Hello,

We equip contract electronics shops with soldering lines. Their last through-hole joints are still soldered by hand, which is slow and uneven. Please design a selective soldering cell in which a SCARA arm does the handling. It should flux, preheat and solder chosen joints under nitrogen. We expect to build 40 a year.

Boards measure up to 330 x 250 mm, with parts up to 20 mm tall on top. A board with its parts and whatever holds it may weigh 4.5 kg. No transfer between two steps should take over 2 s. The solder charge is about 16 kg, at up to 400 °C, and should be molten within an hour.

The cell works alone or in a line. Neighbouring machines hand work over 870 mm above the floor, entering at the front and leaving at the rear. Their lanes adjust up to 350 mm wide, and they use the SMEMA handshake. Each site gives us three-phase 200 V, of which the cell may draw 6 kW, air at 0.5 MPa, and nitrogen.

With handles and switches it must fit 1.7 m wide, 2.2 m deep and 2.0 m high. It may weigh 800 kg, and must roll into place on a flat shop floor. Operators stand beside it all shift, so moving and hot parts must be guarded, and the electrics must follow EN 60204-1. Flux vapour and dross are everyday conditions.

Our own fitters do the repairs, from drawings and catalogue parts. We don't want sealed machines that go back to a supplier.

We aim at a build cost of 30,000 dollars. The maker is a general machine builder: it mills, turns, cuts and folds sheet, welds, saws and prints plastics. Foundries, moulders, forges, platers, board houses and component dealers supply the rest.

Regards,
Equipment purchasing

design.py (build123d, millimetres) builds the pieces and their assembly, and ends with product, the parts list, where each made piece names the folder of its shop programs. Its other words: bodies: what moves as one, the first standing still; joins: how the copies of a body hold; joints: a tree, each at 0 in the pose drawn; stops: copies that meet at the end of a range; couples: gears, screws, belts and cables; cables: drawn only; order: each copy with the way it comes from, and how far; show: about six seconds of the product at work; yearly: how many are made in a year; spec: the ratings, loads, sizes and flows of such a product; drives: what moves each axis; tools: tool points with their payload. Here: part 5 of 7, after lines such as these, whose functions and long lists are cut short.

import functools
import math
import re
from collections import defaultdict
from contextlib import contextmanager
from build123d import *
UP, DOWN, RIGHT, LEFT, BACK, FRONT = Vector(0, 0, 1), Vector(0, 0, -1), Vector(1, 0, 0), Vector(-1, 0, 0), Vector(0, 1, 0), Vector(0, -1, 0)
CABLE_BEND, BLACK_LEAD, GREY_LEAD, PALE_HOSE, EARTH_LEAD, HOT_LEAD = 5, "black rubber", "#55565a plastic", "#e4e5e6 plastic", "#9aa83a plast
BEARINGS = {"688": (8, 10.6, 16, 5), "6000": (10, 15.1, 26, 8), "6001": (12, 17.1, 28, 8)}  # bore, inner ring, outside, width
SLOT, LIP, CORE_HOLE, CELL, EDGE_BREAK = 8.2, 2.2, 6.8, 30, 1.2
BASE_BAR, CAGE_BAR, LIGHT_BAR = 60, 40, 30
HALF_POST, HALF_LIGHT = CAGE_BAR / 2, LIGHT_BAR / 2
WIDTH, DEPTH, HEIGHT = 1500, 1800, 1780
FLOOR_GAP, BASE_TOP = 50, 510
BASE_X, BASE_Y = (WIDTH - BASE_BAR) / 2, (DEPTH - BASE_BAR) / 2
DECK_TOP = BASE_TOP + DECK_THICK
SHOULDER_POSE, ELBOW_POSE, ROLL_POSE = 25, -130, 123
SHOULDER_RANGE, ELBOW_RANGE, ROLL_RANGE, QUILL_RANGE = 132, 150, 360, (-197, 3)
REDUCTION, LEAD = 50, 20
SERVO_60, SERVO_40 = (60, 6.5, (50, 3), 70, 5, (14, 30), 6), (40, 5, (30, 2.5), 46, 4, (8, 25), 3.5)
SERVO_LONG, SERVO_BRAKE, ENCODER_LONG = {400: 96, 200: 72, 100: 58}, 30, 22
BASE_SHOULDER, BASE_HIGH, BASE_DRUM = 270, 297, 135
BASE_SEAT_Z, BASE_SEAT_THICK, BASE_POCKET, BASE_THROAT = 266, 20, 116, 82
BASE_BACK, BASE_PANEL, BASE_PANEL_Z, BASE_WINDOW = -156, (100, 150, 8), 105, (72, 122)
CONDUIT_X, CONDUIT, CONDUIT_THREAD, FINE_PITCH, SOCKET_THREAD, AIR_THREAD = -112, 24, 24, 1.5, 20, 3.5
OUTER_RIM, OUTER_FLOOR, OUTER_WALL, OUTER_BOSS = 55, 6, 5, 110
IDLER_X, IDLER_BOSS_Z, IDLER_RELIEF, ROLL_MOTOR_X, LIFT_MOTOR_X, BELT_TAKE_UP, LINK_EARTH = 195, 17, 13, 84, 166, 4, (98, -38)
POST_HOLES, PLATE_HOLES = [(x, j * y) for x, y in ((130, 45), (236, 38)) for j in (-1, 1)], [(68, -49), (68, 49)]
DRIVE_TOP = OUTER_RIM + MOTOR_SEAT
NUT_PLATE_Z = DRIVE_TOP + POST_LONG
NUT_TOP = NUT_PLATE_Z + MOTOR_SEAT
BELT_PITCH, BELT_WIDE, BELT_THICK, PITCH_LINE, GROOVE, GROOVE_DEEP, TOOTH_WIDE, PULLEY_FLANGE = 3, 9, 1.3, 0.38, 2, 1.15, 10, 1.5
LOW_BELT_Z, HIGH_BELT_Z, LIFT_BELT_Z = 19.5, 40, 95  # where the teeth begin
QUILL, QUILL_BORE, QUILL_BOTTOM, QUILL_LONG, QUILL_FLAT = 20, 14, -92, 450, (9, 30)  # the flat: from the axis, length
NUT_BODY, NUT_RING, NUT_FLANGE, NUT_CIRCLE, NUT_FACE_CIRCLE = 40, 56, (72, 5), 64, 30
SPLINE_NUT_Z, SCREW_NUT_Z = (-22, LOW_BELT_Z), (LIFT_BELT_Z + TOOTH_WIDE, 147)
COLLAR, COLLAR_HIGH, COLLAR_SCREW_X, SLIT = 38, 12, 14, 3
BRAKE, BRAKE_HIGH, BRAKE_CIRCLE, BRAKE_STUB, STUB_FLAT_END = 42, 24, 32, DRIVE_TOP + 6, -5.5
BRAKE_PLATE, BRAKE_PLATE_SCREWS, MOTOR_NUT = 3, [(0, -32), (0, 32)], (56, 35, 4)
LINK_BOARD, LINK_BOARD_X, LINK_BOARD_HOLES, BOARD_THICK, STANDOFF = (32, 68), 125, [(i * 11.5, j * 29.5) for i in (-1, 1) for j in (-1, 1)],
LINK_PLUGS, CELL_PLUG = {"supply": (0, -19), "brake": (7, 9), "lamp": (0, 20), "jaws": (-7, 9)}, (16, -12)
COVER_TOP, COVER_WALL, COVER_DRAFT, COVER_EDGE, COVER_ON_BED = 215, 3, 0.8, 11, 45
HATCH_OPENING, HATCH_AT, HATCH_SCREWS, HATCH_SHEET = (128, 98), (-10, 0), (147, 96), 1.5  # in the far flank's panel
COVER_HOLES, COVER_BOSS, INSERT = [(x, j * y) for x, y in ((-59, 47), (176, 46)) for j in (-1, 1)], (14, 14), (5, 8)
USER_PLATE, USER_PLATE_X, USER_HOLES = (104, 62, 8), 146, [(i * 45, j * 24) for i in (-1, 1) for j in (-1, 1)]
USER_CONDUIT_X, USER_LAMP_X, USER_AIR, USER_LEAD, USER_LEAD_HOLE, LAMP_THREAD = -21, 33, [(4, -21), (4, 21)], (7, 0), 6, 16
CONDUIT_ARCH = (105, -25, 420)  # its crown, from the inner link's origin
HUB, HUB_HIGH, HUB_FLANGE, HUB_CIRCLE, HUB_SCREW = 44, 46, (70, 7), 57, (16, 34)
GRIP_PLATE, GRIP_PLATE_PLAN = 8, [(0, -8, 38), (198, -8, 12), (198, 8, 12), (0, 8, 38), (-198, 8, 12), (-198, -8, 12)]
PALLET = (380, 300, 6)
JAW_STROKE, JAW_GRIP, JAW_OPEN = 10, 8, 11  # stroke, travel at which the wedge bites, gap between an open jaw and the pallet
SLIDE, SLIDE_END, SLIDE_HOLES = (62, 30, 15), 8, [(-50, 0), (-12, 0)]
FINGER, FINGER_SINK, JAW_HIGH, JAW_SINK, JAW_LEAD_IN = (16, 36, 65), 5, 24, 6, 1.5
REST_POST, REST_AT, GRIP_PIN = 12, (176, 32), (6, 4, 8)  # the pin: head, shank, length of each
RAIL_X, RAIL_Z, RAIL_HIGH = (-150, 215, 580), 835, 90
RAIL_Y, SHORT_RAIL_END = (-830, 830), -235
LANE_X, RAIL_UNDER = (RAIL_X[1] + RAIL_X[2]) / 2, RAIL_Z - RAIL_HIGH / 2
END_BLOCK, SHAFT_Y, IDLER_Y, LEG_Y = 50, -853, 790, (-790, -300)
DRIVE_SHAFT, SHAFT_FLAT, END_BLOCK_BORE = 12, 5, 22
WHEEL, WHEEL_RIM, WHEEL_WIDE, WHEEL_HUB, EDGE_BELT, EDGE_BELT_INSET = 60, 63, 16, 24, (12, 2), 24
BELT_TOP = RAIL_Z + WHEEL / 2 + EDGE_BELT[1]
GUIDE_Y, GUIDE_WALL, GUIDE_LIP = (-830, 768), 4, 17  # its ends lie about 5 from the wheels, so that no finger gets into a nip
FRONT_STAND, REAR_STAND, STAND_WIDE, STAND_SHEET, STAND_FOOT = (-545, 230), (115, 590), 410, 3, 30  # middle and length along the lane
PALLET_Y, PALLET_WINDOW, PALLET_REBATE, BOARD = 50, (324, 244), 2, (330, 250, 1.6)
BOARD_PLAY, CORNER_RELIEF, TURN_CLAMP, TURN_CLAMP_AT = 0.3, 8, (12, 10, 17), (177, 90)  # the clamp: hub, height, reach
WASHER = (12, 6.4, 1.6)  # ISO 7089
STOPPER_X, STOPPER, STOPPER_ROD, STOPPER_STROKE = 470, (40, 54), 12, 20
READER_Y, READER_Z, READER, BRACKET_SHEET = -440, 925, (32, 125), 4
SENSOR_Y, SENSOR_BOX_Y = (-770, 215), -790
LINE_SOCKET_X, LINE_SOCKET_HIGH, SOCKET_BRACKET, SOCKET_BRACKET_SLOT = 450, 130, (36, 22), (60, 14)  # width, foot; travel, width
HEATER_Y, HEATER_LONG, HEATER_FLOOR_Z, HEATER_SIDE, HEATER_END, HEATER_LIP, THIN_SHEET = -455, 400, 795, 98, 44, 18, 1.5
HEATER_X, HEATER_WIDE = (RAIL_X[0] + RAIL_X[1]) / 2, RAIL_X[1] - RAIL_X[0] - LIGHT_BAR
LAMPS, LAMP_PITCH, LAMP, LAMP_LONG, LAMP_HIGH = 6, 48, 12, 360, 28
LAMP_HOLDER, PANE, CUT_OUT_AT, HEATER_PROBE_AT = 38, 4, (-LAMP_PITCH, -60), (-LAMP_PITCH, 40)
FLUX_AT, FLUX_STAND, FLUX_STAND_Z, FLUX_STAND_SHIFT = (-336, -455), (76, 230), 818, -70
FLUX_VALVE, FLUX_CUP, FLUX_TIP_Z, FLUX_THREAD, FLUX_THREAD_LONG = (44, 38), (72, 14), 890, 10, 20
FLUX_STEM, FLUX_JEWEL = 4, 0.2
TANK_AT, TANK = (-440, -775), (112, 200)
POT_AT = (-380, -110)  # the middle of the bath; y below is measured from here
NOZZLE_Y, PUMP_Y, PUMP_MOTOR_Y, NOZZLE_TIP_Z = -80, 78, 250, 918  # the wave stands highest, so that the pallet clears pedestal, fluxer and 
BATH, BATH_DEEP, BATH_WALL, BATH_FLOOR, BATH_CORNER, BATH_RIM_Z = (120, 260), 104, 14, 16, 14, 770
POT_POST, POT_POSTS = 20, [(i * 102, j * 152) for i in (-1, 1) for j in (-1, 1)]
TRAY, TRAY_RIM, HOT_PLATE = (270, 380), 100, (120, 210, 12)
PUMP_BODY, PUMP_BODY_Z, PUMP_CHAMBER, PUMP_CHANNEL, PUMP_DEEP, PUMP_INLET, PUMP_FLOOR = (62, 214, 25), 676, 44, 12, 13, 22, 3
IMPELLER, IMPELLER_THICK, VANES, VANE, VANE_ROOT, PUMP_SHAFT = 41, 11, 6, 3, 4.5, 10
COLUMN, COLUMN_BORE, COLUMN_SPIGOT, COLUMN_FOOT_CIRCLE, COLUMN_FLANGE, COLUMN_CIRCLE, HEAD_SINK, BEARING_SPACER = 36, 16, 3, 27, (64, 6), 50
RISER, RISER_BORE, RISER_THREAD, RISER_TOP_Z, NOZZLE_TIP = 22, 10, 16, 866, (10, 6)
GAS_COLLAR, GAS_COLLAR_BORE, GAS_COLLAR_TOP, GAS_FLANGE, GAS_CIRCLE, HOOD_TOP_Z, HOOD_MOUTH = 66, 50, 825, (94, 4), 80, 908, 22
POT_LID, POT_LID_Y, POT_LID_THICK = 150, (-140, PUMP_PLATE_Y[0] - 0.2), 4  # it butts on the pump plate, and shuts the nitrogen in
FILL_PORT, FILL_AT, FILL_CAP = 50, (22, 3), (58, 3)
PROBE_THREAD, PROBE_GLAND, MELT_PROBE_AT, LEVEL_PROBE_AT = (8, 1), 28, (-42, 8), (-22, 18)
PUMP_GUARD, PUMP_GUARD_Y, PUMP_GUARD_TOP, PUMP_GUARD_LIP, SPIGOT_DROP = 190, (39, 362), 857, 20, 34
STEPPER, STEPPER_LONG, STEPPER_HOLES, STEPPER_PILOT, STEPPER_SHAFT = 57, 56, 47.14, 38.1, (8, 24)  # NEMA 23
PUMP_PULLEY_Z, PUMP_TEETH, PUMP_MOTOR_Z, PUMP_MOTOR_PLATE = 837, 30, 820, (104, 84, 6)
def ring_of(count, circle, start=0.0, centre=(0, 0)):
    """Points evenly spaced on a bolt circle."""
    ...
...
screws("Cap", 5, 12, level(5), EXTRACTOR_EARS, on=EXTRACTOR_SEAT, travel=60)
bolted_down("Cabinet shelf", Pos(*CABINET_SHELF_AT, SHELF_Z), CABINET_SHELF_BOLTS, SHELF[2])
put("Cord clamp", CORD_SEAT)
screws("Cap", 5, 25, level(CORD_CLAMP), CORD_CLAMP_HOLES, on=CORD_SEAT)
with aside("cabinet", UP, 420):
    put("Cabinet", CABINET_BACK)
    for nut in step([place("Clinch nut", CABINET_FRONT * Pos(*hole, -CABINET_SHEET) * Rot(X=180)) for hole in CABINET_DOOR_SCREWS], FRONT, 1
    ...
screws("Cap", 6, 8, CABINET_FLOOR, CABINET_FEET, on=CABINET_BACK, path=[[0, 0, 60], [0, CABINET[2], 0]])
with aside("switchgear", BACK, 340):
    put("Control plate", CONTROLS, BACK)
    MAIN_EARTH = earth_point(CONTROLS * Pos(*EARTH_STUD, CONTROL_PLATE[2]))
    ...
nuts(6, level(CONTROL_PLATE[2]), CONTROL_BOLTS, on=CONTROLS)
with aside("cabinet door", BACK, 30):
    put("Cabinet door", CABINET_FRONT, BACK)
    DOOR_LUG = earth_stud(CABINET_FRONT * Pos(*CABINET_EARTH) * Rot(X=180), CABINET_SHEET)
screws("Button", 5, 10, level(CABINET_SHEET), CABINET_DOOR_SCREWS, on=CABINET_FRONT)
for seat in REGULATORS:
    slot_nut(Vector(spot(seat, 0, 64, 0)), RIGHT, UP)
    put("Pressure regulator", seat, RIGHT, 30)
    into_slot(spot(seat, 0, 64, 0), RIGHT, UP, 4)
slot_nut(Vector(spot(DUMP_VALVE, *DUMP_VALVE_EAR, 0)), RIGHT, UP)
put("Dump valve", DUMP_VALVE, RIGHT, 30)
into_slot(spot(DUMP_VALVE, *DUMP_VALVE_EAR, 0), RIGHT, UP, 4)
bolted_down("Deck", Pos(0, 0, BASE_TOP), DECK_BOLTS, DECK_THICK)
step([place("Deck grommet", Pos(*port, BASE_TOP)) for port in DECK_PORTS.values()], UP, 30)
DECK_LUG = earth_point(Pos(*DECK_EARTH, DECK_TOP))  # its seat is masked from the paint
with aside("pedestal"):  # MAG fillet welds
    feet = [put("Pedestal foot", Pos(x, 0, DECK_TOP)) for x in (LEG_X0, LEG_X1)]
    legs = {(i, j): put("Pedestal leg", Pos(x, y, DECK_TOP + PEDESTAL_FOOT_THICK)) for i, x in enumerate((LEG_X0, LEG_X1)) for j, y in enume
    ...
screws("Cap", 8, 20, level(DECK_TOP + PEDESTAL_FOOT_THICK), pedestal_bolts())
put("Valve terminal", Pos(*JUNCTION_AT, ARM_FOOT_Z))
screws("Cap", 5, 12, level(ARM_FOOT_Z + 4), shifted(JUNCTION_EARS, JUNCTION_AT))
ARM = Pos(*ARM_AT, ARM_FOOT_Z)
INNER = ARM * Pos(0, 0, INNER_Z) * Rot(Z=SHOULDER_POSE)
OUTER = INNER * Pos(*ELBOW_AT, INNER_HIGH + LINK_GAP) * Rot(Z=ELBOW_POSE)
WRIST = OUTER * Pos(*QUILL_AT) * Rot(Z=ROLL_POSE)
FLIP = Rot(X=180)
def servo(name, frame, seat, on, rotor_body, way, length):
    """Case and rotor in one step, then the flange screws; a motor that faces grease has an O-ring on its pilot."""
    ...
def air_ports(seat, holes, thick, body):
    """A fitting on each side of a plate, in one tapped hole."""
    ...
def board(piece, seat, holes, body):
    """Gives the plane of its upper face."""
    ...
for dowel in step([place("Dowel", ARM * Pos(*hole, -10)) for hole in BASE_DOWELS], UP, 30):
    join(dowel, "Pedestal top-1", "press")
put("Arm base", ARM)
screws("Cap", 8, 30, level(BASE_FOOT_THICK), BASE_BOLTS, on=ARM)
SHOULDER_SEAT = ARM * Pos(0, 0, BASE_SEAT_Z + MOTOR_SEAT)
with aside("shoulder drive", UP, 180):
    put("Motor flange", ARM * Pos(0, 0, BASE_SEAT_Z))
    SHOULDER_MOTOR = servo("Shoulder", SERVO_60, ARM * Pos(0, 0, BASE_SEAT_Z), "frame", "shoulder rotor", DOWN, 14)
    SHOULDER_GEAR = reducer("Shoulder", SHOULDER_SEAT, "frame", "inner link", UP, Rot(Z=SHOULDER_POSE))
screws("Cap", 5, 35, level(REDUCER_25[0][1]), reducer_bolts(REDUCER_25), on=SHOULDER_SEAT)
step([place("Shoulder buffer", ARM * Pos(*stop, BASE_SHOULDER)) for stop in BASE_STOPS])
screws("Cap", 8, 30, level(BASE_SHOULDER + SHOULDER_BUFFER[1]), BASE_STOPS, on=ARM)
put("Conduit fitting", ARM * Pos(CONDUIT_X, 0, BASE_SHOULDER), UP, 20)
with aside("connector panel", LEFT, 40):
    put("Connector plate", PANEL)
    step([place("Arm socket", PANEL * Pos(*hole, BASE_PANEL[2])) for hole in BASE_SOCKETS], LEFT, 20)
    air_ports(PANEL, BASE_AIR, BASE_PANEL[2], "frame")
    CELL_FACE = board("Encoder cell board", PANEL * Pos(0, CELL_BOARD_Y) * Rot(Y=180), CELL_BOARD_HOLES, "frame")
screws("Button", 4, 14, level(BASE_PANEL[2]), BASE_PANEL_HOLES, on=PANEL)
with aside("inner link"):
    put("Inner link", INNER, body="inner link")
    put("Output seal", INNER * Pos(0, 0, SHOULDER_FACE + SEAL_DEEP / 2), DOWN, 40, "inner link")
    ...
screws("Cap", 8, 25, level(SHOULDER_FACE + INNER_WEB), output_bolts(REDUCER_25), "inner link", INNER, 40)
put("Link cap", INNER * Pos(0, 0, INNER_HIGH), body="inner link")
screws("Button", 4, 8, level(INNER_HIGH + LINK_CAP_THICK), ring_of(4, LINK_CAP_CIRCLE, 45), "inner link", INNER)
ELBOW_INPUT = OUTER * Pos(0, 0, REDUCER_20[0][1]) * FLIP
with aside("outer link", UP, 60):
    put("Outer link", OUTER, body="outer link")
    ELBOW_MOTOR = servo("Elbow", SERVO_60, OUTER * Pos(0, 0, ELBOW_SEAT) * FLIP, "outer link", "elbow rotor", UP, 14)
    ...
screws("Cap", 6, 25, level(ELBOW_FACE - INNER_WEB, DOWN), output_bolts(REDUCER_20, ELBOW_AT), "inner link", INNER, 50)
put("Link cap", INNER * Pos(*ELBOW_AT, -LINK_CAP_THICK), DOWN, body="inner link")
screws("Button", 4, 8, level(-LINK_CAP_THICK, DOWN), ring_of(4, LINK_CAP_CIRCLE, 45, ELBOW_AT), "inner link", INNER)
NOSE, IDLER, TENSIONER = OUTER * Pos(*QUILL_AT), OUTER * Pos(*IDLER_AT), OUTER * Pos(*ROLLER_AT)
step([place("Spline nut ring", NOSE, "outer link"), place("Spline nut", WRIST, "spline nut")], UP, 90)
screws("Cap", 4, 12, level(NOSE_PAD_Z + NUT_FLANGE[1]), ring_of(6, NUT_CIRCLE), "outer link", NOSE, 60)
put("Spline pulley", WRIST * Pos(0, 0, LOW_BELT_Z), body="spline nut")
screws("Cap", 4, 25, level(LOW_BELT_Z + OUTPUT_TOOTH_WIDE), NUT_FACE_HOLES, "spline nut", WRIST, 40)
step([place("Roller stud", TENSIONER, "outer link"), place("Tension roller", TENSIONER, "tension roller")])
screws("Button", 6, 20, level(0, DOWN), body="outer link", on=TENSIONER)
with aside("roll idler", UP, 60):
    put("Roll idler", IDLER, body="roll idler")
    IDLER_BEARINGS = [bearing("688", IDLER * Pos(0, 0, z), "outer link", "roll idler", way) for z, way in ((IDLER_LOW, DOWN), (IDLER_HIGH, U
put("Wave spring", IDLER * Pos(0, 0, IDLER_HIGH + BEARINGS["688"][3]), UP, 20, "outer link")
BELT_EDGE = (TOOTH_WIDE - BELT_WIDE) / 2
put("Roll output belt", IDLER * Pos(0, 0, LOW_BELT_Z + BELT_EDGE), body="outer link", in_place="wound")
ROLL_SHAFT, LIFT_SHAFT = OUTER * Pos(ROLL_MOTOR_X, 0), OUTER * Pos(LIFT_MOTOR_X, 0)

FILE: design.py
with aside("drive plate", UP, 60):
    put("Drive plate", OUTER * Pos(0, 0, OUTER_RIM), body="outer link")
    put("Motor nut", ROLL_SHAFT * Pos(0, 0, OUTER_RIM - MOTOR_NUT[2]) * Rot(Z=-45), DOWN, 20, "outer link")
    ROLL_MOTOR = servo("Roll", SERVO_40, ROLL_SHAFT * Pos(0, 0, DRIVE_TOP) * FLIP, "outer link", "roll rotor", UP, 18)
    put("Roll pinion", ROLL_SHAFT * Pos(0, 0, HIGH_BELT_Z), DOWN, 30, "roll rotor")
    screws("Set", 3, 5, set_screw_face(2 * (SERVO_40[6] + 5), HIGH_BELT_Z + PINION_SCREW_Z), body="roll rotor", on=ROLL_SHAFT)
    with aside("brake", UP, 30):
        seat = LIFT_SHAFT * Pos(0, 0, DRIVE_TOP + BRAKE_PLATE)
        put("Brake plate", LIFT_SHAFT * Pos(0, 0, DRIVE_TOP), body="outer link")
        step([place("Brake", seat, "outer link"), place("Brake disc", seat, "lift rotor")])
        screws("Countersunk", 4, 10, level(-BRAKE_PLATE, DOWN), BRAKE_HOLES, "outer link", seat)
    screws("Cap", 4, 10, level(0), BRAKE_PLATE_SCREWS, "outer link", seat)
    board("Link board", OUTER * Pos(LINK_BOARD_X, 0, DRIVE_TOP), LINK_BOARD_HOLES, "outer link")
    earth_point(OUTER * Pos(*LINK_EARTH, DRIVE_TOP) * Rot(Z=180), "outer link")
put("Roll motor belt", ROLL_SHAFT * Pos(0, 0, HIGH_BELT_Z + BELT_EDGE), body="outer link", in_place="wound")
step([place("Plate post", OUTER * Pos(*hole, DRIVE_TOP), "outer link") for hole in POST_HOLES])
screws("Cap", 5, 18, level(DRIVE_TOP), PLATE_HOLES, "outer link", OUTER)
with aside("lift drive", UP, 260):
    put("Nut plate", OUTER * Pos(0, 0, NUT_PLATE_Z), body="outer link")
    step([place("Screw nut ring", NOSE, "outer link"), place("Screw nut", NOSE, "screw nut"), place("Quill", WRIST * Pos(0, 0, QUILL_BOTTOM), "quill")], UP, 220)
    screws("Cap", 4, 12, level(NUT_TOP + NUT_FLANGE[1]), ring_of(6, NUT_CIRCLE), "outer link", NOSE)
    put("Screw pulley", NOSE * Pos(0, 0, LIFT_BELT_Z + TOOTH_WIDE) * FLIP, DOWN, 220, "screw nut")
    screws("Cap", 4, 16, level(LIFT_BELT_Z, DOWN), NUT_FACE_HOLES, "screw nut", NOSE)
    put("Motor nut", LIFT_SHAFT * Pos(0, 0, NUT_PLATE_Z - MOTOR_NUT[2]) * Rot(Z=-45), DOWN, 20, "outer link")
    LIFT_MOTOR = servo("Wrist", SERVO_40, LIFT_SHAFT * Pos(0, 0, NUT_TOP) * FLIP, "outer link", "lift rotor", UP, 18)
    put("Lift pinion", LIFT_SHAFT * Pos(0, 0, LIFT_BELT_Z), DOWN, 30, "lift rotor")
    screws("Set", 3, 5, set_screw_face(2 * (SERVO_40[6] + 5), LIFT_BELT_Z + PINION_SCREW_Z), body="lift rotor", on=LIFT_SHAFT)
    put("Lift belt", LIFT_SHAFT * Pos(0, 0, LIFT_BELT_Z + BELT_EDGE), body="outer link", in_place="wound")
screws("Cap", 5, 80, level(NUT_TOP), POST_HOLES, "outer link", OUTER)
for z, way in ((SCREW_NUT_Z[1] - QUILL_RANGE[0], UP), (SPLINE_NUT_Z[0] - QUILL_RANGE[1] - COLLAR_HIGH, DOWN)):
    join(put("Stop collar", WRIST * Pos(0, 0, z), way, 80, "quill"), "Quill-1", "clamp")
    screws("Cap", 4, 16, COLLAR_SEAT, body="quill", on=WRIST * Pos(0, 0, z))

USER, HATCH = OUTER * Pos(USER_PLATE_X, 0, COVER_TOP), OUTER * HATCH_SEAT.location
with aside("cover", UP, 330):
    put("Arm cover", OUTER * Rot(Z=-COVER_ON_BED), body="outer link")
    for seats in ([OUTER * Pos(*hole, OUTER_RIM) * FLIP for hole in COVER_HOLES], [USER * Pos(*hole) for hole in USER_HOLES], [HATCH * Pos(*hole) for hole in HATCH_HOLES]):
        for insert in step([place("Threaded insert", seat, "outer link") for seat in seats], way_of(seats[0], UP), 20):
            join(insert, "Arm cover-1", "press")  # knurled, and melted in
screws("Cap", 4, 65, level(0, DOWN), COVER_HOLES, "outer link", OUTER)
with aside("user panel", UP, 40):
    put("User plate", USER, body="outer link")
    put("Conduit fitting", USER * Pos(USER_CONDUIT_X, 0, USER_PLATE[2]), body="outer link")
    put("Arm lamp", USER * Pos(USER_LAMP_X, 0, USER_PLATE[2]), body="outer link")
    put("Lead bush", USER * Pos(*USER_LEAD), UP, 20, "outer link")
    air_ports(USER, USER_AIR, USER_PLATE[2], "outer link")
screws("Button", 4, 14, level(USER_PLATE[2]), USER_HOLES, "outer link", USER)
put("Service hatch", HATCH, way_of(HATCH, UP), 20, "outer link")  # once the conduit's leads are plugged in through its opening
screws("Button", 4, 8, level(HATCH_SHEET), HATCH_HOLES, "outer link", HATCH)

HAND = WRIST * Pos(0, 0, QUILL_BOTTOM)
with aside("gripper", DOWN, 60):
    put("Gripper plate", HAND * Pos(0, 0, -GRIP_PLATE), body="quill")
    join(put("Gripper hub", HAND, body="quill"), "Quill-1", "clamp")
    screws("Cap", 5, 14, level(HUB_FLANGE[1]), HUB_HOLES, "quill", HAND)
    rest = HAND * Pos(0, 0, -GRIP_PLATE - REST_POST_LONG)
    posts = step([place("Rest post", rest * Pos(*at), "quill") for at in REST_POSTS], DOWN)
    screws("Cap", 6, 16, level(0), REST_POSTS, "quill", HAND)
    for piece, k in (("Grip pin", 0), ("Diamond pin", -1)):
        join(put(piece, rest * Pos(*REST_POSTS[k]) * Rot(Z=math.degrees(math.atan2(REST_AT[1], REST_AT[0]))), DOWN, 20, "quill"), posts[k], "press")
    for name, angle in (("right jaw", 0), ("left jaw", 180)):  # a reed switch on each slide is set to the travel at which the wedge bites; an empty jaw runs past it
        seat = HAND * Rot(Z=angle) * Pos(SLIDE_X, 0, -GRIP_PLATE)
        slide = step([place("Jaw slide", seat, "quill"), place("Jaw slide table", seat, name)], DOWN)
        screws("Cap", 4, 14, level(GRIP_PLATE), SLIDE_HOLES, "quill", seat)
        finger = seat * Pos(JAW_STROKE + SLIDE_END, 0, -1)
        put("Finger", finger, DOWN, body=name)
        screws("Cap", 4, 18, FINGER_FACE.offset(-FINGER_SINK), SLIDE_FACE_HOLES, name, finger)
        put("Jaw", finger * Pos(0, 0, -FINGER[2] - JAW_HIGH), DOWN, body=name)
        screws("Cap", 4, 25, level(JAW_SINK - FINGER[2] - JAW_HIGH, DOWN), JAW_HOLES, name, finger)
        joint(name, "slide", "quill", name, seat, LEFT, range=[0, JAW_STROKE])
        STOPS.extend({"joint": name, "at": end, "between": slide[::-1]} for end in (0, JAW_STROKE))
        DRIVES.append({"joint": name, "by": slide, "rated": 32, "peak": 35, "speed": 100})
screws("Set", 5, 12, HUB_SET_SCREW.offset(QUILL_FLAT[0] + 12 - HUB / 2), body="quill", on=HAND)
screws("Cap", 5, 18, HUB_SEAT, body="quill", on=HAND)

# The stop buffers of shoulder and elbow meet two degrees beyond these ranges.
joint("shoulder", "hinge", "frame", "inner link", INNER, range=[-SHOULDER_RANGE - SHOULDER_POSE, SHOULDER_RANGE - SHOULDER_POSE])
joint("elbow", "hinge", "inner link", "outer link", OUTER, range=[-ELBOW_RANGE - ELBOW_POSE, ELBOW_RANGE - ELBOW_POSE])
joint("roll", "hinge", "outer link", "spline nut", NOSE, range=[-ROLL_RANGE - ROLL_POSE, ROLL_RANGE - ROLL_POSE])
joint("lift", "slide", "spline nut", "quill", NOSE, range=list(QUILL_RANGE))
for name, on, frame in (("shoulder rotor", "frame", SHOULDER_SEAT), ("elbow rotor", "outer link", ELBOW_INPUT), ("roll idler", "outer link", IDLER * Pos(0, 0, LOW_BELT_Z)),
                        ("tension roller", "outer link", TENSIONER * Pos(0, 0, LOW_BELT_Z)),
                        ("roll rotor", "outer link", ROLL_SHAFT * Pos(0, 0, DRIVE_TOP)), ("screw nut", "outer link", NOSE * Pos(0, 0, NUT_TOP)), ("lift rotor", "outer link", LIFT_SHAFT * Pos(0, 0, NUT_TOP))):
    joint(name, "hinge", on, name, Pos(frame.position))
STOPS.extend([{"joint": "lift", "at": QUILL_RANGE[0], "between": ["Stop collar-1", "Screw nut-1"]}, {"joint": "lift", "at": QUILL_RANGE[1], "between": ["Stop collar-2", "Spline nut-1"]}])
COUPLES.extend([
    {"follows": "shoulder rotor", "drive": "shoulder", "ratio": -REDUCTION, "between": SHOULDER_GEAR[:0:-1], "unit": True},
    {"follows": "elbow rotor", "drive": "elbow", "ratio": REDUCTION, "between": ELBOW_GEAR[:0:-1], "unit": True},
    {"follows": "roll idler", "drive": "roll", "between": ["Roll idler-1", "Spline pulley-1"], "belt": "Roll output belt-1"},
    {"follows": "tension roller", "drive": "roll idler", "between": ["Tension roller-1", "Roll idler-1"], "belt": "Roll output belt-1", "crossed": True},
    {"follows": "roll rotor", "drive": "roll idler", "between": ["Roll pinion-1", "Roll idler-1"], "belt": "Roll motor belt-1"},
    {"follows": "screw nut", "drive": "lift", "ratio": -360 / LEAD, "between": ["Screw nut-1", "Quill-1"], "unit": True},  # it also turns with roll, to keep the height
    {"follows": "lift rotor", "drive": "screw nut", "between": ["Lift pinion-1", "Screw pulley-1"], "belt": "Lift belt-1"}])
DRIVES.extend([
    {"joint": "shoulder", "by": SHOULDER_MOTOR, "rated": 39, "peak": 98, "speed": 360},
    {"joint": "elbow", "by": ELBOW_MOTOR, "rated": 22, "peak": 56, "speed": 600},
    {"joint": "lift", "by": LIFT_MOTOR, "rated": 120, "peak": 360, "speed": 1100, "brake": True, "with": "roll"},
    {"joint": "roll", "by": ROLL_MOTOR, "rated": 4, "peak": 12, "speed": 2000, "brake": True}])

# ---------------------------------------------------------------- Leads and air lines inside the arm

CONDUIT_FOOT, CONDUIT_HEAD = ARM * Pos(CONDUIT_X, 0, BASE_SHOULDER), OUTER * Pos(USER_PLATE_X + USER_CONDUIT_X, 0, COVER_TOP + USER_PLATE[2])
POWER_PINS, SIGNAL_PINS = [Vector(spot(BASE_BACK_FACE.location, *hole, BASE_PANEL[2] - 14)) for hole in BASE_SOCKETS]
BASE_AIR_ENDS = [Vector(spot(BASE_BACK_FACE.location, *hole, -4)) for hole in BASE_AIR]
BOARD_TOP = Vector(LINK_BOARD_X, 0, DRIVE_TOP + STANDOFF + BOARD_THICK)
BOARD_PLUGS = {name: BOARD_TOP + Vector(*at) for name, at in LINK_PLUGS.items()}


def crown(x=0.0, y=0.0):
    """The conduit's leg at the top of its arch, for a lead that lies x, y off its middle."""
    at = Vector(CONDUIT_ARCH) + Vector(0, y, -x)
    return "inner link", INNER, [at, at + Vector(1, -0.45, 0.1)]


def through_conduit(d, finish, start, lay, drop, *ends):
    """From the base's panel, up the conduit, down to a height in the outer link, and on to its end."""
    x, y = lay
    foot, head = Vector(CONDUIT_X + x, y, 0), Vector(USER_PLATE_X + USER_CONDUIT_X + y, -x, 0)
    cable(d, finish, ("frame", ARM, [start, Vector(foot.X + 8, start.Y, start.Z), foot + UP * (BASE_SHOULDER - 70), foot + UP * (BASE_SHOULDER + 28)]), crown(x, y),
          ("outer link", OUTER, [head + UP * (COVER_TOP + USER_PLATE[2] + 28), head + UP * drop, *ends]))


def motor_plug(watts):
    """How far the middle of a servo's plug lies from its flange."""
    return SERVO_LONG[watts] + 3


cable(CONDUIT, "#c9cbd0 plastic", ("frame", CONDUIT_FOOT, [(0, 0, 27), (0, 0, 28)]), crown(), ("outer link", CONDUIT_HEAD, [(0, 0, 28), (0, 0, 27)]))
LAYS = ring_of(8, 12)
for k, (finish, pins) in enumerate(((BLACK_LEAD, POWER_PINS), (GREY_LEAD, SIGNAL_PINS))):  # each motor's phases and earth, then its encoder
    shoulder_z, elbow_z, roll_z, lift_z = BASE_SEAT_Z - motor_plug(400), ELBOW_SEAT + motor_plug(200), DRIVE_TOP + motor_plug(100) + SERVO_BRAKE + 11, NUT_TOP + motor_plug(100)
    lead(5, finish, pins + DOWN * 5, pins + (70, 0, -5), (-55, 34, shoulder_z - 5 + 10 * k), (-8, 34, shoulder_z - 5 + 10 * k), on=ARM)
    through_conduit(4, finish, pins + (0, -5, 0), LAYS[2 + k], 196 - 6 * k, (48 + 8 * k, -34, 188 - 6 * k), (48 + 8 * k, -34, elbow_z + 5 - 10 * k), (8, -34, elbow_z + 5 - 10 * k))
    through_conduit(4, finish, pins + (0, 5, 0), LAYS[k], 192, (ROLL_MOTOR_X - 4 + 8 * k, -24, 190), (ROLL_MOTOR_X - 4 + 8 * k, -24, roll_z))
    through_conduit(4, finish, pins + UP * 5, (LAYS[4], (0, 0))[k], lift_z + 2 + 5 * k, (LIFT_MOTOR_X - 8, -24, lift_z + 2 + 5 * k))
through_conduit(4, GREY_LEAD, SIGNAL_PINS, LAYS[6], 165, BOARD_PLUGS["supply"] + UP * 60, BOARD_PLUGS["supply"])
LINK_LUG = Vector(*LINK_EARTH, DRIVE_TOP) + Vector(LUG_END).rotate(Axis.Z, 180)
through_conduit(2, EARTH_LEAD, POWER_PINS, polar(3, 200), 150, LINK_LUG + (30, 0, 80), LINK_LUG + (-20, 0, 40), LINK_LUG + LEFT * 20, LINK_LUG)
lead(3, GREY_LEAD, spot(CELL_FACE, *CELL_PLUG, 0), spot(CELL_FACE, *CELL_PLUG, 62), spot(ARM, *(SIGNAL_PINS + (56, -6, -4))), spot(ARM, *(SIGNAL_PINS + (0, -6, -4))))
BRAKE_LEAD = Vector(*polar(BRAKE / 2, 125, (LIFT_MOTOR_X, 0)), DRIVE_TOP + 16)
lead(2.5, BLACK_LEAD, BOARD_PLUGS["brake"], BOARD_PLUGS["brake"] + UP * 28, BRAKE_LEAD + (-12, 18, 21), BRAKE_LEAD + (-12, 18, 0), BRAKE_LEAD, body="outer link", on=OUTER)
ROLL_BRAKE_PINS, ROLL_BRAKE_LEAD = BOARD_PLUGS["brake"] + LEFT * 3, Vector(ROLL_MOTOR_X + 8, -24, DRIVE_TOP + motor_plug(100) + SERVO_BRAKE)
lead(2.5, BLACK_LEAD, ROLL_BRAKE_PINS, ROLL_BRAKE_PINS + UP * 50, ROLL_BRAKE_LEAD + RIGHT * 24, ROLL_BRAKE_LEAD, body="outer link", on=OUTER)
for side in (-1.5, 1.5):
    pin_at, lamp_at = BOARD_PLUGS["lamp"] + RIGHT * side, Vector(USER_PLATE_X + USER_LAMP_X, 4 + side, COVER_TOP + USER_PLATE[2] - 14)
    lead(2.5, GREY_LEAD, pin_at, pin_at + UP * 70, (LINK_BOARD_X + 14, 9 + side, lamp_at.Z - 8), lamp_at + DOWN * 8, lamp_at, body="outer link", on=OUTER)

# The jaws' air and the lead of their reed switches arch from the user plate into the hollow quill
QUILL_LAYS, SLIDE_PORT_X, SLIDE_PORT_Z = ring_of(3, 6, 90), SLIDE_X - SLIDE[0], SLIDE_AXIS_Z - GRIP_PLATE


def down_the_quill(lay, side, y):
    return "quill", HAND, [(*lay, QUILL_LONG + 25), (*lay, SLIDE_PORT_Z - 22), (side * 70, y, SLIDE_PORT_Z), (side * SLIDE_PORT_X, y, SLIDE_PORT_Z)]


for k, (x, y) in enumerate(USER_AIR):
    side, fitting = 2 * k - 1, Vector(USER_PLATE_X + x, y, COVER_TOP)
    through_conduit(4, PALE_HOSE, BASE_AIR_ENDS[k], LAYS[5 + 2 * k], COVER_TOP - 32, fitting + DOWN * 32, fitting + DOWN * 4)
    cable(4, PALE_HOSE, ("outer link", OUTER, [fitting + UP * (USER_PLATE[2] + 4), fitting + UP * 70]), down_the_quill(QUILL_LAYS[1 + k], side, side * 4))
    lead(4, PALE_HOSE, (-SLIDE_PORT_X, side * 11, SLIDE_PORT_Z), (SLIDE_PORT_X, side * 11, SLIDE_PORT_Z), body="quill", on=HAND)
lead(3, GREY_LEAD, (-SLIDE_PORT_X, 11, SLIDE_PORT_Z + 5), (SLIDE_PORT_X, 11, SLIDE_PORT_Z + 5), body="quill", on=HAND)  # both slides' switches in series
JAW_LEAD = Vector(USER_PLATE_X + USER_LEAD[0], USER_LEAD[1], COVER_TOP)
cable(3, GREY_LEAD, ("outer link", OUTER, [BOARD_PLUGS["jaws"], BOARD_PLUGS["jaws"] + UP * 60, JAW_LEAD + (-18, 2, -20), JAW_LEAD + DOWN * 10, JAW_LEAD + UP * 70]), down_the_quill(QUILL_LAYS[0], 1, -4))

# ---------------------------------------------------------------- Conveyor

made("Conveyor rail, Short rail, Rail leg", "aluminium 6063-T6", "#9c9fa4 anodised aluminium")
made("Belt guide", "aluminium 6063-T6", "#77797e anodised aluminium")
made("Front stand, Rear stand", "steel DC01", "#74747a paint")
made("Reader bracket", "mild steel S235", "#74747a paint")
made("Socket bracket", "mild steel S235", "#3b3839 paint")
made("Rail end, Drive wheel, Idler wheel, Grip bar", "aluminium 6061-T6", "#b0b2b6 anodised aluminium")
made("Drive shaft", "hardened shaft steel", "steel")
made("Idler pin", "stainless steel 303", "stainless steel")
made("Pallet", "phenolic laminate", "#4f5552 plastic")
bought("Work board", "circuit board 330 x 250, the work", "#4c5a50 plastic", "FR4", 250, prop=True)
bought("Circlip", "circlip DIN 472, 26 x 1.2", "blackened steel", "spring steel", 1.5, flexible=True)
bought("Idler washer", "ISO7089 M6")
bought("Turn clamp", "sprung turn clamp for solder pallets, 5 N, tapped M4", "stainless steel", "stainless steel 304", 7, threads=threads(level(0, DOWN), [(0, 0)], 4, TURN_CLAMP[1] - 2))
bought("Edge belt", "antistatic flat belt 12 x 2, spliced endless in place", "#2e3330 rubber", "rubber NBR", 95)
GEAR_STEPPER = "stepper gear motor 24 V 2.8 A, worm 10:1, 4 N m, hollow shaft 12"
bought("Conveyor motor", GEAR_STEPPER, "black paint", "aluminium", 1500)
bought("Conveyor motor shaft", GEAR_STEPPER, "steel", "steel", 150, threads=threads(GEAR_MOTOR_SCREW, [(0, 0)], 5, 5))
bought("Stopper", "air stopper cylinder, bore 25, stroke 20, with reed switches", "aluminium", "aluminium", 170)
bought("Stopper rod", "air stopper cylinder, bore 25, stroke 20, with reed switches", "steel", "steel", 60)
bought("Code reader", "tubular code reader 24 V 3 W, M22", "#c5c7cb paint", "aluminium", 180, threads=threads(level(0), [(0, 0)], 22, 14, True, 1))
bought("Ring nut", "ring nut M22 x 1", "black plastic", "PA6", 2, threads=threads(level(5), [(0, 0)], 22, 5, pitch=1))
bought("Sensor box", "sensor distributor 24 V, four M8 ports", "#6d6f74 plastic", "PBT-GF30", 110)
bought("Terminal box", "terminal box 140 x 140 x 55 with glands, 24 V", "#77787d plastic", "PC", 380)
bought("Line socket", "round socket M22 for the SMEMA handshake, 24 V", "black plastic", "PA6-GF30", 25, threads=threads(level(0), [(0, 0)], 22, 16, True, 1))
bought("Pallet sensor", "photo sensor 24 V 30 mA with bracket", "dark grey plastic", "PBT-GF30", 25)


def across_lane(x, y, way):
    """On the drive shaft's level, z pointing that way and x up."""
    return face_at((x, y, RAIL_Z), way, UP).location


RAIL_ENDS = [face_at((x - way.X * HALF_LIGHT, SHAFT_Y, RAIL_Z), way, DOWN * way.X).location for x, way in zip(RAIL_X, (RIGHT, RIGHT, LEFT))]
LANE_SIDES = [(RAIL_X[1] + HALF_LIGHT, RIGHT), (RAIL_X[2] - HALF_LIGHT, LEFT)]
GEAR_SEAT = across_lane(RAIL_X[0] + HALF_LIGHT, SHAFT_Y, LEFT)
STANDS = {"Front stand": FRONT_STAND, "Rear stand": REAR_STAND}

with aside("lane", UP, 100):
    for piece, size in STANDS.items():
        put(piece, Pos(LANE_X, size[0], DECK_TOP))
    LANE_BOX = Pos(LANE_X, REAR_STAND[0], DECK_TOP) * TERMINAL_BOX_SEAT.location
    put("Terminal box", LANE_BOX, RIGHT)
    screws("Button", 5, 12, level(3), TERMINAL_BOX_EARS, on=LANE_BOX)
    nuts(5, level(-STAND_SHEET, DOWN), TERMINAL_BOX_EARS, on=LANE_BOX)
    for x, way in LANE_SIDES:
        bolts = [(u, v) for size in STANDS.values() for u, v in shifted(stand_bolts(size), (LANE_X, size[0])) if abs(u - x) < LIGHT_BAR]
        with aside(f"rail at {x}", UP, 30):
            bar("Conveyor rail", (x - way.X * HALF_LIGHT, RAIL_Y[0], RAIL_Z), BACK)
            for u, v in bolts:
                slot_nut(Vector(u, v, RAIL_UNDER), DOWN, BACK)
            guide = face_at((x, GUIDE_Y[way.X > 0], RAIL_Z), FRONT * way.X, way).location
            for _, z in GUIDE_HOLES:
                slot_nut(Vector(spot(guide, 0, 0, z)), way, BACK)
            put("Belt guide", guide, way)
            screws("Button", 6, 12, GUIDE_FACE, GUIDE_HOLES, on=guide, travel=40)
            idler, name = across_lane(x, IDLER_Y, way), f"idler {len(PLACES['Belt guide'])}"
            slot_nut(idler.position, way, BACK)
            with aside(name, way, 30):
                pin = put("Idler pin", idler)
                outer, inner = bearing("6000", idler * Pos(0, 0, IDLER_BEARING_Z), name, "frame", way)
                wheel = put("Idler wheel", idler, -way, 40, name)
                join(wheel, outer, "press")
                join(inner, pin, "press")
                join(put("Circlip", idler * Pos(0, 0, IDLER_BEARING_TOP), way, 10, name), wheel, "snap")
            put("Idler washer", idler * Pos(0, 0, IDLER_BEARING_TOP), way, 10)
            screws("Button", 6, 35, level(IDLER_BEARING_TOP + WASHER[2]), on=idler, travel=50)  # slides in its slot to tension the belt
            joint(name, "hinge", "frame", name, across_lane(x + way.X * EDGE_BELT_INSET, IDLER_Y, RIGHT))
        screws("Button", 6, 10, level(RAIL_UNDER - STAND_SHEET, DOWN), [(u, -v) for u, v in bolts], travel=300)
for size in STANDS.values():
    screws("Cap", 6, 12, level(DECK_TOP + STAND_SHEET), shifted(stand_feet(size), (LANE_X, size[0])))
for y in LEG_Y:
    bar("Rail leg", (RAIL_X[0], y, DECK_TOP), UP)
    gusset((RAIL_X[0], y + HALF_LIGHT, DECK_TOP), BACK, UP, tapped=True)
bar("Short rail", (RAIL_X[0], RAIL_Y[0], RAIL_Z), BACK)
for y in LEG_Y:
    gusset((RAIL_X[0], y + HALF_LIGHT, RAIL_UNDER), BACK, DOWN)

with aside("drive shaft", FRONT, 80):
    shaft = put("Drive shaft", Pos(SHAFT_X[0], SHAFT_Y, RAIL_Z), body="drive shaft")
    for k, way in ((1, LEFT), (0, LEFT), (2, RIGHT)):
        if k:
            wheel = across_lane(LANE_SIDES[k - 1][0], SHAFT_Y, LANE_SIDES[k - 1][1])
            put("Drive wheel", wheel, way, 520, "drive shaft")
            screws("Set", 5, 6, set_screw_face(2 * (SHAFT_FLAT + 6), WHEEL_SCREW_Z), body="drive shaft", on=wheel)
        else:
            CONVEYOR_MOTOR = step([place("Conveyor motor", GEAR_SEAT), place("Conveyor motor shaft", GEAR_SEAT, "drive shaft")], way, 100)
        with aside(f"rail end {k}", way, 480):
            end = put("Rail end", RAIL_ENDS[k])
            outer, inner = bearing("6001", RAIL_ENDS[k] * Pos(0, 0, LIGHT_BAR - BEARINGS["6001"][3]), "frame", "drive shaft", way_of(RAIL_ENDS[k], UP))
        join(outer, end, "press")
        join(inner, shaft, "press")  # a push fit on ground shafting, outside the wheels' hubs
for end in RAIL_ENDS:
    screws("Cap", 8, 55, END_BLOCK_FRONT.offset(-END_BLOCK_SINK), END_BLOCK_BOLTS, on=end, travel=70)
screws("Cap", 4, 14, level(-5, DOWN), GEAR_MOTOR_HOLES, on=GEAR_SEAT, travel=80)
screws("Set", 5, 6, GEAR_MOTOR_SCREW, body="drive shaft", on=GEAR_SEAT)
for x, way in LANE_SIDES:
    put("Edge belt", face_at((x + way.X * EDGE_BELT_INSET - EDGE_BELT[0] / 2, SHAFT_Y, RAIL_Z), RIGHT), in_place="wound")

STOPPER_SEAT = Pos(STOPPER_X, STOPPER_Y, RAIL_UNDER)
STOPPER_PARTS = step([place("Stopper", STOPPER_SEAT), place("Stopper rod", STOPPER_SEAT, "stopper")])
screws("Cap", 5, 14, level(5), STOPPER_EARS, on=STOPPER_SEAT, travel=70)
nuts(5, level(-STAND_SHEET, DOWN), STOPPER_EARS, on=STOPPER_SEAT)
RAIL_TOP = RAIL_Z + RAIL_HIGH / 2
for y in SENSOR_Y:
    slot_nut(Vector(RAIL_X[2], y, RAIL_TOP), UP, BACK)
    put("Pallet sensor", Pos(RAIL_X[2], y, RAIL_TOP))
    into_slot((RAIL_X[2], y, RAIL_TOP), UP, BACK, 4)
SENSOR_BOX = face_at((RAIL_X[2] + HALF_LIGHT, SENSOR_BOX_Y, RAIL_Z - CELL), RIGHT).location
slot_nut(SENSOR_BOX.position, RIGHT, BACK)
put("Sensor box", SENSOR_BOX, RIGHT, 30)
into_slot(SENSOR_BOX.position, RIGHT, BACK, 4)
slot_nut(Vector(RAIL_X[2], READER_Y, RAIL_TOP), UP, BACK)
put("Reader bracket", Pos(RAIL_X[2], READER_Y, RAIL_TOP))
into_slot((RAIL_X[2], READER_Y, RAIL_TOP), UP, BACK, BRACKET_SHEET)
READER_SEAT = face_at((RAIL_X[2] + READER_X, READER_Y, READER_Z), LEFT).location
put("Code reader", READER_SEAT, LEFT, 30)
put("Ring nut", READER_SEAT * Pos(0, 0, -BRACKET_SHEET - 5), RIGHT, 30)
SOCKET_FOOT = Pos(LINE_SOCKET_X, BASE_Y - CELL / 2, BASE_TOP)
LINE_SOCKET = SOCKET_FOOT * LINE_SOCKET_SEAT.location
bolted_down("Socket bracket", SOCKET_FOOT, [(0, 0)], BRACKET_SHEET)
put("Line socket", LINE_SOCKET, BACK, 30)
put("Ring nut", LINE_SOCKET * Pos(0, 0, -BRACKET_SHEET - 5), FRONT, 30)
INLET_FOOT = Pos(LINE_SOCKET_X, CELL / 2 - BASE_Y, BASE_TOP) * Rot(Z=180)
INLET_SOCKET = INLET_FOOT * LINE_SOCKET_SEAT.location
bolted_down("Socket bracket", INLET_FOOT, [(0, 0)], BRACKET_SHEET)
put("Line socket", INLET_SOCKET, FRONT, 30)
put("Ring nut", INLET_SOCKET * Pos(0, 0, -BRACKET_SHEET - 5), BACK, 30)

PALLET_SEAT = Pos(LANE_X, PALLET_Y, BELT_TOP) * Rot(Z=90)
with aside("pallet", UP, 100):
    put("Pallet", PALLET_SEAT, body="pallet")
    for angle in (0, 180):
        seat = PALLET_SEAT * Rot(Z=angle) * Pos(GRIP_BAR_X, 0)
        put("Grip bar", seat * Pos(0, 0, PALLET[2]), body="pallet")
        screws("Countersunk", 4, 12, level(0, DOWN), GRIP_BAR_HOLES, "pallet", seat)
    join(put("Work board", PALLET_SEAT * Pos(0, 0, PALLET[2] - PALLET_REBATE), body="pallet"), "Pallet-1", "rests")
    step([place("Turn clamp", PALLET_SEAT * Pos(x, y, PALLET[2]) * Rot(Z=0 if x > 0 else 180), "pallet") for x, y in TURN_CLAMPS], UP, 20)
    screws("Countersunk", 4, 12, level(0, DOWN), TURN_CLAMPS, "pallet", PALLET_SEAT)

joint("drive shaft", "hinge", "frame", "drive shaft", across_lane(RAIL_X[1], SHAFT_Y, RIGHT))
joint("stopper", "slide", "frame", "stopper", STOPPER_SEAT, range=[-STOPPER_STROKE, 0])
# The belts carry the pallet by friction, from one end of the lane to the other, and slip under it at the raised stopper
joint("pallet", "slide", "frame", "pallet", Pos(PALLET_SEAT.position), BACK, range=[GUIDE_Y[0] + PALLET[0] / 2 - PALLET_Y, GUIDE_Y[1] - PALLET[0] / 2 - PALLET_Y],
      after={"stopper": -STOPPER_STROKE}, lifts_off=True, comes_out=True)
STOPS.extend({"joint": "stopper", "at": end, "between": STOPPER_PARTS[::-1]} for end in (-STOPPER_STROKE, 0))
COUPLES.extend({"follows": f"idler {k}", "drive": "drive shaft", "between": [f"Idler wheel-{k}", f"Drive wheel-{k}"], "belt": f"Edge belt-{k}"} for k in (1, 2))
DRIVES.extend([{"joint": "drive shaft", "by": CONVEYOR_MOTOR, "rated": 3.2, "peak": 4, "speed": 300}, {"joint": "stopper", "by": STOPPER_PARTS, "rated": 170, "peak": 220, "speed": 200}])

# ---------------------------------------------------------------- Preheater and fluxer

STEEL = "#8e8f92 stainless steel"
made("Preheater trough, Lamp guard, Spill tray, Tray end, Pot jacket, Pot top plate, Pump plate, Pump motor plate, Pot post", "stainless steel 304", STEEL)
made("Pot lid", "stainless steel 304", STEEL, threads=threads(level(POT_LID_THICK), [MELT_PROBE_AT, LEVEL_PROBE_AT], PROBE_THREAD[0], POT_LID_THICK, pitch=PROBE_THREAD[1])
     + threads(level(POT_LID_THICK), shifted(GAS_HOLES, (0, NOZZLE_Y)), 4, POT_LID_THICK) + threads(level(POT_LID_THICK), shifted([CLEANER_AT], (0, NOZZLE_Y)), 6, POT_LID_THICK))
made("Cleaning jet", "stainless steel 304", STEEL, threads=threads(level(CLEANER_THREAD), [(0, 0)], 6, 2 * CLEANER_THREAD, True))
made("Pump guard", "stainless steel 304", "#7b7f8e stainless steel")
made("Flux stand", "mild steel S235", "#6c7284 paint")
made("Flux cup", "acetal (POM)", "#e2d3d0 plastic")
made("Flux nozzle", "acetal (POM)", "#3a3636 plastic", threads=threads(level(0), [(0, 0)], FLUX_THREAD, FLUX_THREAD_LONG, True))
made("Solder bath", "cast iron", "cast iron")
made("Pump floor, Pump column", "titanium grade 2", "titanium")
made("Pump body", "titanium grade 2", "titanium", threads=threads(level(PUMP_BODY[2]), [(0, NOZZLE_Y)], RISER_THREAD, PUMP_BODY[2] - PUMP_DEEP, pitch=FINE_PITCH)
     + threads(level(0, DOWN), [(x, -y) for x, y in PUMP_FLOOR_HOLES], 4, PUMP_FLOOR_TAP))
made("Riser", "titanium grade 2", "titanium", threads=threads(level(PUMP_TOP - 3), [(0, 0)], RISER_THREAD, 8, True, FINE_PITCH) + threads(level(RISER_TOP_Z + 11), [(0, 0)], RISER_THREAD, 8, True, FINE_PITCH))
made("Pump shaft", "titanium grade 2", "titanium", threads=threads(level(IMPELLER_Z + IMPELLER_THICK - 2.5), [(0, 0)], 8, IMPELLER_THICK - 2.5, True))
made("Impeller", "titanium grade 2", "titanium", threads=threads(level(IMPELLER_THICK), [(0, 0)], 8, IMPELLER_THICK))
made("Gas collar, Gas hood, Fill cap, Bearing spacer, Pump motor post", "stainless steel 303", "stainless steel")
made("Solder nozzle", "mild steel S235", "tin", threads=threads(level(RISER_TOP_Z + 12), [(0, 0)], RISER_THREAD, 12, pitch=FINE_PITCH))
bought("Quartz lamp", "quartz infrared emitter 200 V 330 W on ceramic holders", "#e8e2d8 ceramic", "glass", 110, threads=threads(level(0, DOWN), LAMP_FEET, 4, 9))
bought("Lamp pane", f"glass-ceramic pane, {PANE} thick, cut to size", "clear", "glass", 1300)
bought("Thermal cut-out", "bimetal thermal cut-out 250 V 16 A, 200 C, manual reset, stud M6", "#e6e1d6 ceramic", "ceramic", 14, threads=threads(level(9), [(0, 0)], 6, 9, True))
bought("Preheater probe", "thermocouple type K, stem M6", "stainless steel", "stainless steel 304", 12, threads=threads(level(9), [(0, 0)], 6, 9, True))
for name, what in (("Melt probe", "thermocouple type K in a titanium sheath"), ("Level probe", "solder level contact 24 V, titanium rod in a ceramic bush")):
    bought(name, f"{what}, gland M8 x 1", "stainless steel", "titanium grade 2", 18, threads=threads(level(0), [(0, 0)], PROBE_THREAD[0], 6, True, PROBE_THREAD[1]))
bought("Cap knob", "ceramic knob 22 with stud M6", "#e6e1d6 ceramic", "ceramic", 18, threads=threads(level(0), [(0, 0)], 6, 6, True))
bought("Grommet", "grommet for a 20 mm hole", "#b5482c rubber", "silicone", 2)
bought("Flux valve", f"drop-jet flux valve 24 V 4 W, jewel orifice {FLUX_JEWEL}", "#3f7d62 paint", "stainless steel 316", 210, threads=threads(level(FLUX_VALVE[1]), [(0, 0)], FLUX_THREAD, FLUX_THREAD_LONG + 2) + threads(level(0, DOWN), FLUX_VALVE_HOLES, 4, 9))
bought("Flux tank", "flux pressure tank 0.75 L, 0.5 bar, with regulator, relief valve and level switch", "#2f2d36 paint", "stainless steel 316", 1900)
bought("Heating plate", "heating plate 200 V 2000 W with thermocouple, thermostat and thermal fuse", "stainless steel", "stainless steel 304", 1900)
bought("Pot liner", "moulded ceramic fibre insulation", "#e6e1d6 ceramic", "ceramic", 3200)
bought("Gas diffuser", "sintered stainless gas diffuser ring", "stainless steel", "stainless steel 316", 70)
bought("Gas heater", "in-line nitrogen heater 200 V 150 W with thermostat and thermal fuse", "stainless steel", "stainless steel 304", 120, threads=threads(level(0), [(0, 0)], 10, 6, True))
bought("Pump motor", "stepper motor NEMA 23, 24 V 2.8 A, 1.2 N m", "black paint", "steel", 520)
bought("Pump motor rotor", "stepper motor NEMA 23, 24 V 2.8 A, 1.2 N m", "steel", "steel", 200)
for name, bore in (("Pump pulley", PUMP_SHAFT), ("Pump motor pulley", STEPPER_SHAFT[0])):
    bought(name, f"timing pulley 3GT, {PUMP_TEETH} teeth, bore {bore}, flanged", "aluminium", "aluminium", 22, threads=threads(set_screw_face(20, PUMP_SCREW_Z), [(0, 0)], 4, 10 - bore / 2))
bought("Cleaner elbow", "elbow fitting M6 with side port for PTFE tube 4", "stainless steel", "stainless steel 316", 20,
       threads=threads(level(0), [(0, 0)], 6, POT_LID_THICK + 1, True) + threads(level(CLEANER_ELBOW), [(0, 0)], 6, 12))
for ring, grams in (("outer", 13), ("inner", 6)):
    bought(f"Pump bearing {ring}", "high-temperature ball bearing 6000, C4 play, PFPE grease, to 250 C", "steel", "steel", grams)
bought("Hose spigot", "barbed bulkhead spigot M22 for hose 22", "aluminium", "aluminium", 16, threads=threads(level(0), [(0, 0)], 22, 9, True, 1))
bought("Pump belt", "heat-resistant timing belt 3GT 435 x 9", "black rubber", "rubber FKM", 10)

HEATER = Pos(HEATER_X, HEATER_Y, HEATER_FLOOR_Z)
for side in (-1, 1):
    for y, z in HEATER_BOLTS:
        slot_nut(Vector(spot(HEATER, side * HEATER_WIDE / 2, y, z)), LEFT * side, BACK)
with aside("preheater", UP, 140):
    put("Preheater trough", HEATER)
    step([place("Quartz lamp", HEATER * Pos(x, 0, THIN_SHEET)) for x in LAMP_X], UP, 140)
    screws("Button", 4, 8, level(0, DOWN), [(x, y) for x in LAMP_X for _, y in LAMP_FEET], on=HEATER)
    HEATER_LUG = earth_stud(HEATER * Pos(*HEATER_EARTH) * FLIP, THIN_SHEET)
    put("Grommet", HEATER * Pos(*HEATER_PORT), DOWN, 10)
    for piece, at in (("Thermal cut-out", CUT_OUT_AT), ("Preheater probe", HEATER_PROBE_AT)):
        put(piece, HEATER * Pos(*at), DOWN, 40)
        nuts(6, level(THIN_SHEET), [at], on=HEATER, travel=40)
    pane = put("Lamp pane", HEATER * Pos(0, 0, THIN_SHEET + LAMP_HOLDER), UP, 80)
    for k in range(LAMPS):
        join(pane, f"Quartz lamp-{k + 1}", "rests")
    put("Lamp guard", HEATER * Pos(0, 0, HEATER_END), UP, 80)
    screws("Button", 4, 8, level(HEATER_END + THIN_SHEET), HEATER_GUARD_HOLES, on=HEATER)
    nuts(4, level(HEATER_END - THIN_SHEET, DOWN), HEATER_GUARD_HOLES, on=HEATER)
for side in (-1, 1):
    for y, z in HEATER_BOLTS:
        screws("Button", 6, 8, face_at(spot(HEATER, side * (HEATER_WIDE / 2 - THIN_SHEET), y, z), LEFT * side), travel=40)

FLUXER = Pos(*FLUX_AT, FLUX_STAND_Z)
with aside("fluxer"):
    put("Flux stand", Pos(*FLUX_AT, DECK_TOP))
    put("Flux valve", FLUXER)
    screws("Cap", 4, 10, level(-BRACKET_SHEET, DOWN), FLUX_VALVE_HOLES, on=FLUXER)
    put("Flux cup", FLUXER * Pos(0, 0, FLUX_VALVE[1]))
    put("Flux nozzle", FLUXER * Pos(0, 0, FLUX_VALVE[1]))
screws("Cap", 6, 12, level(DECK_TOP + BRACKET_SHEET), shifted(FLUX_STAND_FEET, FLUX_AT))
put("Flux tank", Pos(*TANK_AT, DECK_TOP))
screws("Cap", 6, 12, level(DECK_TOP + 4), shifted(TANK_EARS, TANK_AT))

# ---------------------------------------------------------------- Solder unit

POT = Pos(*POT_AT)
PUMP, PUMP_MOTOR, NOZZLE = POT * Pos(0, PUMP_Y), POT * Pos(0, PUMP_MOTOR_Y), POT * Pos(0, NOZZLE_Y)
TRAY_FLOOR = POT * Pos(0, 0, DECK_TOP + THIN_SHEET)
with aside("tray"):  # TIG corner welds, tight all round
    put("Spill tray", POT * Pos(0, 0, DECK_TOP))
    for end in (FRONT, BACK):
        join(put("Tray end", POT * face_at(end * (TRAY[1] / 2 - THIN_SHEET) + UP * (DECK_TOP + TRAY_RIM / 2), end).location, end, 20), "Spill tray-1", "weld")
with aside("pot housing"):
    put("Pot liner", TRAY_FLOOR)
    posts = [TRAY_FLOOR * Pos(x, y) * Rot(Z=0 if x > 0 else 180) for x, y in POT_POSTS]
    step([place("Pot post", where) for where in posts], UP, 260)
    for angle, way in ((0, BACK), (180, FRONT)):
        with aside(f"jacket at {angle}", way, 180):
            put("Pot jacket", TRAY_FLOOR * Rot(Z=angle))
            put("Grommet", POT * Rot(Z=angle) * face_at((0, JACKET_IN[1] + 1, POT_LEAD_Z), BACK).location, way, 10)
    for where in posts:
        screws("Button", 4, 8, POT_POST_SIDE.offset(THIN_SHEET), [(0, z) for z in JACKET_SCREW_Z], on=where)
screws("Cap", 8, 30, level(BASE_TOP, DOWN), POT_POSTS, on=POT, path=[[0, 0, -100], [-WIDTH / 2, 0, 0]])
with aside("bath", UP, 160):
    put("Solder bath", POT)
    put("Heating plate", POT * Pos(0, 0, BATH_UNDER - HOT_PLATE[2]), DOWN)
    screws("Cap", 5, 18, level(BATH_UNDER - HOT_PLATE[2], DOWN), HOT_PLATE_HOLES, on=POT)
    put("Pot top plate", POT * Pos(0, 0, BATH_RIM_Z))
    screws("Countersunk", 5, 14, level(POT_TOP), BATH_SCREWS, on=POT)
screws("Countersunk", 6, 16, level(POT_TOP), POT_POSTS, on=POT)

with aside("pump", UP, 130):
    put("Pump plate", POT * Pos(0, 0, POT_TOP))
    put("Pump column", PUMP, UP, 110)
    screws("Cap", 4, 12, level(PUMP_PLATE_TOP + COLUMN_FLANGE[1]), ring_of(4, COLUMN_CIRCLE, 45), on=PUMP)
    put("Pump body", POT * Pos(0, 0, PUMP_BODY_Z), DOWN)
    screws("Titanium", 4, 12, level(PUMP_BODY_Z + PUMP_DEEP + HEAD_SINK, DOWN), COLUMN_FOOT_HOLES, on=PUMP, travel=40)
    with aside("pump spindle", UP, 160):
        put("Pump shaft", PUMP, body="pump")
        for z in PUMP_BEARING_Z:
            outer, inner = step([place("Pump bearing outer", PUMP * Pos(0, 0, z)), place("Pump bearing inner", PUMP * Pos(0, 0, z), "pump")], UP, 70)
            join(outer, "Pump column-1", "press")
            join(inner, "Pump shaft-1", "press")
            put("Bearing spacer", PUMP * Pos(0, 0, z + BEARINGS["6000"][3]), body="pump")
    join(put("Circlip", PUMP * Pos(0, 0, PUMP_BEARING_TOP), UP, 50), "Pump column-1", "snap")
    put("Impeller", PUMP * Pos(0, 0, IMPELLER_Z), DOWN, 30, "pump")  # the pump runs clockwise from above, which tightens it
    put("Pump floor", POT * Pos(0, 0, PUMP_BODY_Z - PUMP_FLOOR), DOWN)
    screws("Titanium", 4, 12, level(PUMP_BODY_Z - PUMP_FLOOR, DOWN), [(x, -y) for x, y in PUMP_FLOOR_HOLES], on=POT)
    put("Riser", NOZZLE, UP, 30)
    step([place("Pump motor post", PUMP_MOTOR * Pos(*hole, PUMP_PLATE_TOP)) for hole in PUMP_MOTOR_POSTS])
    with aside("pump drive", UP, 80):
        seat = PUMP_MOTOR * Pos(0, 0, PUMP_MOTOR_Z)
        put("Pump motor plate", seat)
        PUMP_MOTOR_PARTS = step([place("Pump motor", seat), place("Pump motor rotor", seat, "pump rotor")], DOWN, 40)
        screws("Cap", 4, 10, level(-5, DOWN), STEPPER_BOLTS, on=seat, travel=60)
    screws("Cap", 5, 50, level(PUMP_MOTOR_Z + PUMP_MOTOR_PLATE[2]), PUMP_MOTOR_POSTS, on=PUMP_MOTOR)
    for piece, axis, body, flat in (("Pump pulley", PUMP, "pump", PUMP_FLAT), ("Pump motor pulley", PUMP_MOTOR, "pump rotor", STEPPER_SHAFT[0] / 2 - 0.5)):
        put(piece, axis * Pos(0, 0, PUMP_PULLEY_Z), body=body)
        screws("Set", 4, 6, set_screw_face(2 * (flat + 6), PUMP_PULLEY_Z + PUMP_SCREW_Z), body=body, on=axis)
    put("Pump belt", PUMP * Pos(0, 0, PUMP_PULLEY_Z + (TOOTH_WIDE - BELT_WIDE) / 2) * Rot(Z=90), in_place="wound")  # endless: laid on with the motor slid in
screws("Cap", 4, 10, level(PUMP_PLATE_TOP), PUMP_PLATE_HOLES, on=POT)
put("Solder nozzle", NOZZLE)
with aside("lid", UP, 130):
    put("Pot lid", POT * Pos(0, 0, POT_TOP))
    put("Gas diffuser", NOZZLE * Pos(0, 0, LID_TOP))
    GAS_END = NOZZLE * Rot(Z=90) * GAS_INLET.location
    put("Gas collar", NOZZLE * Rot(Z=90))
    screws("Button", 4, 8, level(LID_TOP + GAS_FLANGE[1]), GAS_HOLES, on=NOZZLE)
    put("Gas heater", GAS_END, LEFT, 20)
    join(put("Gas hood", NOZZLE, UP, 10), "Gas collar-1", "rests")
    CLEANER = NOZZLE * Pos(*CLEANER_AT, LID_TOP) * Rot(Z=math.degrees(math.atan2(-CLEANER_AT[1], -CLEANER_AT[0])))
    put("Cleaner elbow", CLEANER, UP, 20)
    with aside("cleaner", UP, 20):
        put("Cleaning jet", CLEANER * Pos(0, 0, CLEANER_ELBOW))
        put("Nut M6", CLEANER * Pos(0, 0, CLEANER_ELBOW), DOWN, 20)
screws("Button", 4, 8, level(LID_TOP), POT_LID_HOLES, on=POT)
PROBES = {"Melt probe": POT * Pos(*MELT_PROBE_AT, LID_TOP), "Level probe": POT * Pos(*LEVEL_PROBE_AT, LID_TOP)}
step([place(piece, seat) for piece, seat in PROBES.items()], UP, 100)
with aside("fill cap", UP, 20):
    join(put("Fill cap", POT * Pos(*FILL_AT, LID_TOP)), "Pot lid-1", "rests")
    put("Cap knob", POT * Pos(*FILL_AT, LID_TOP + FILL_CAP[1]), UP, 20)
SPIGOT = POT * face_at((0, PUMP_GUARD_Y[1], PUMP_GUARD_TOP - SPIGOT_DROP), BACK).location
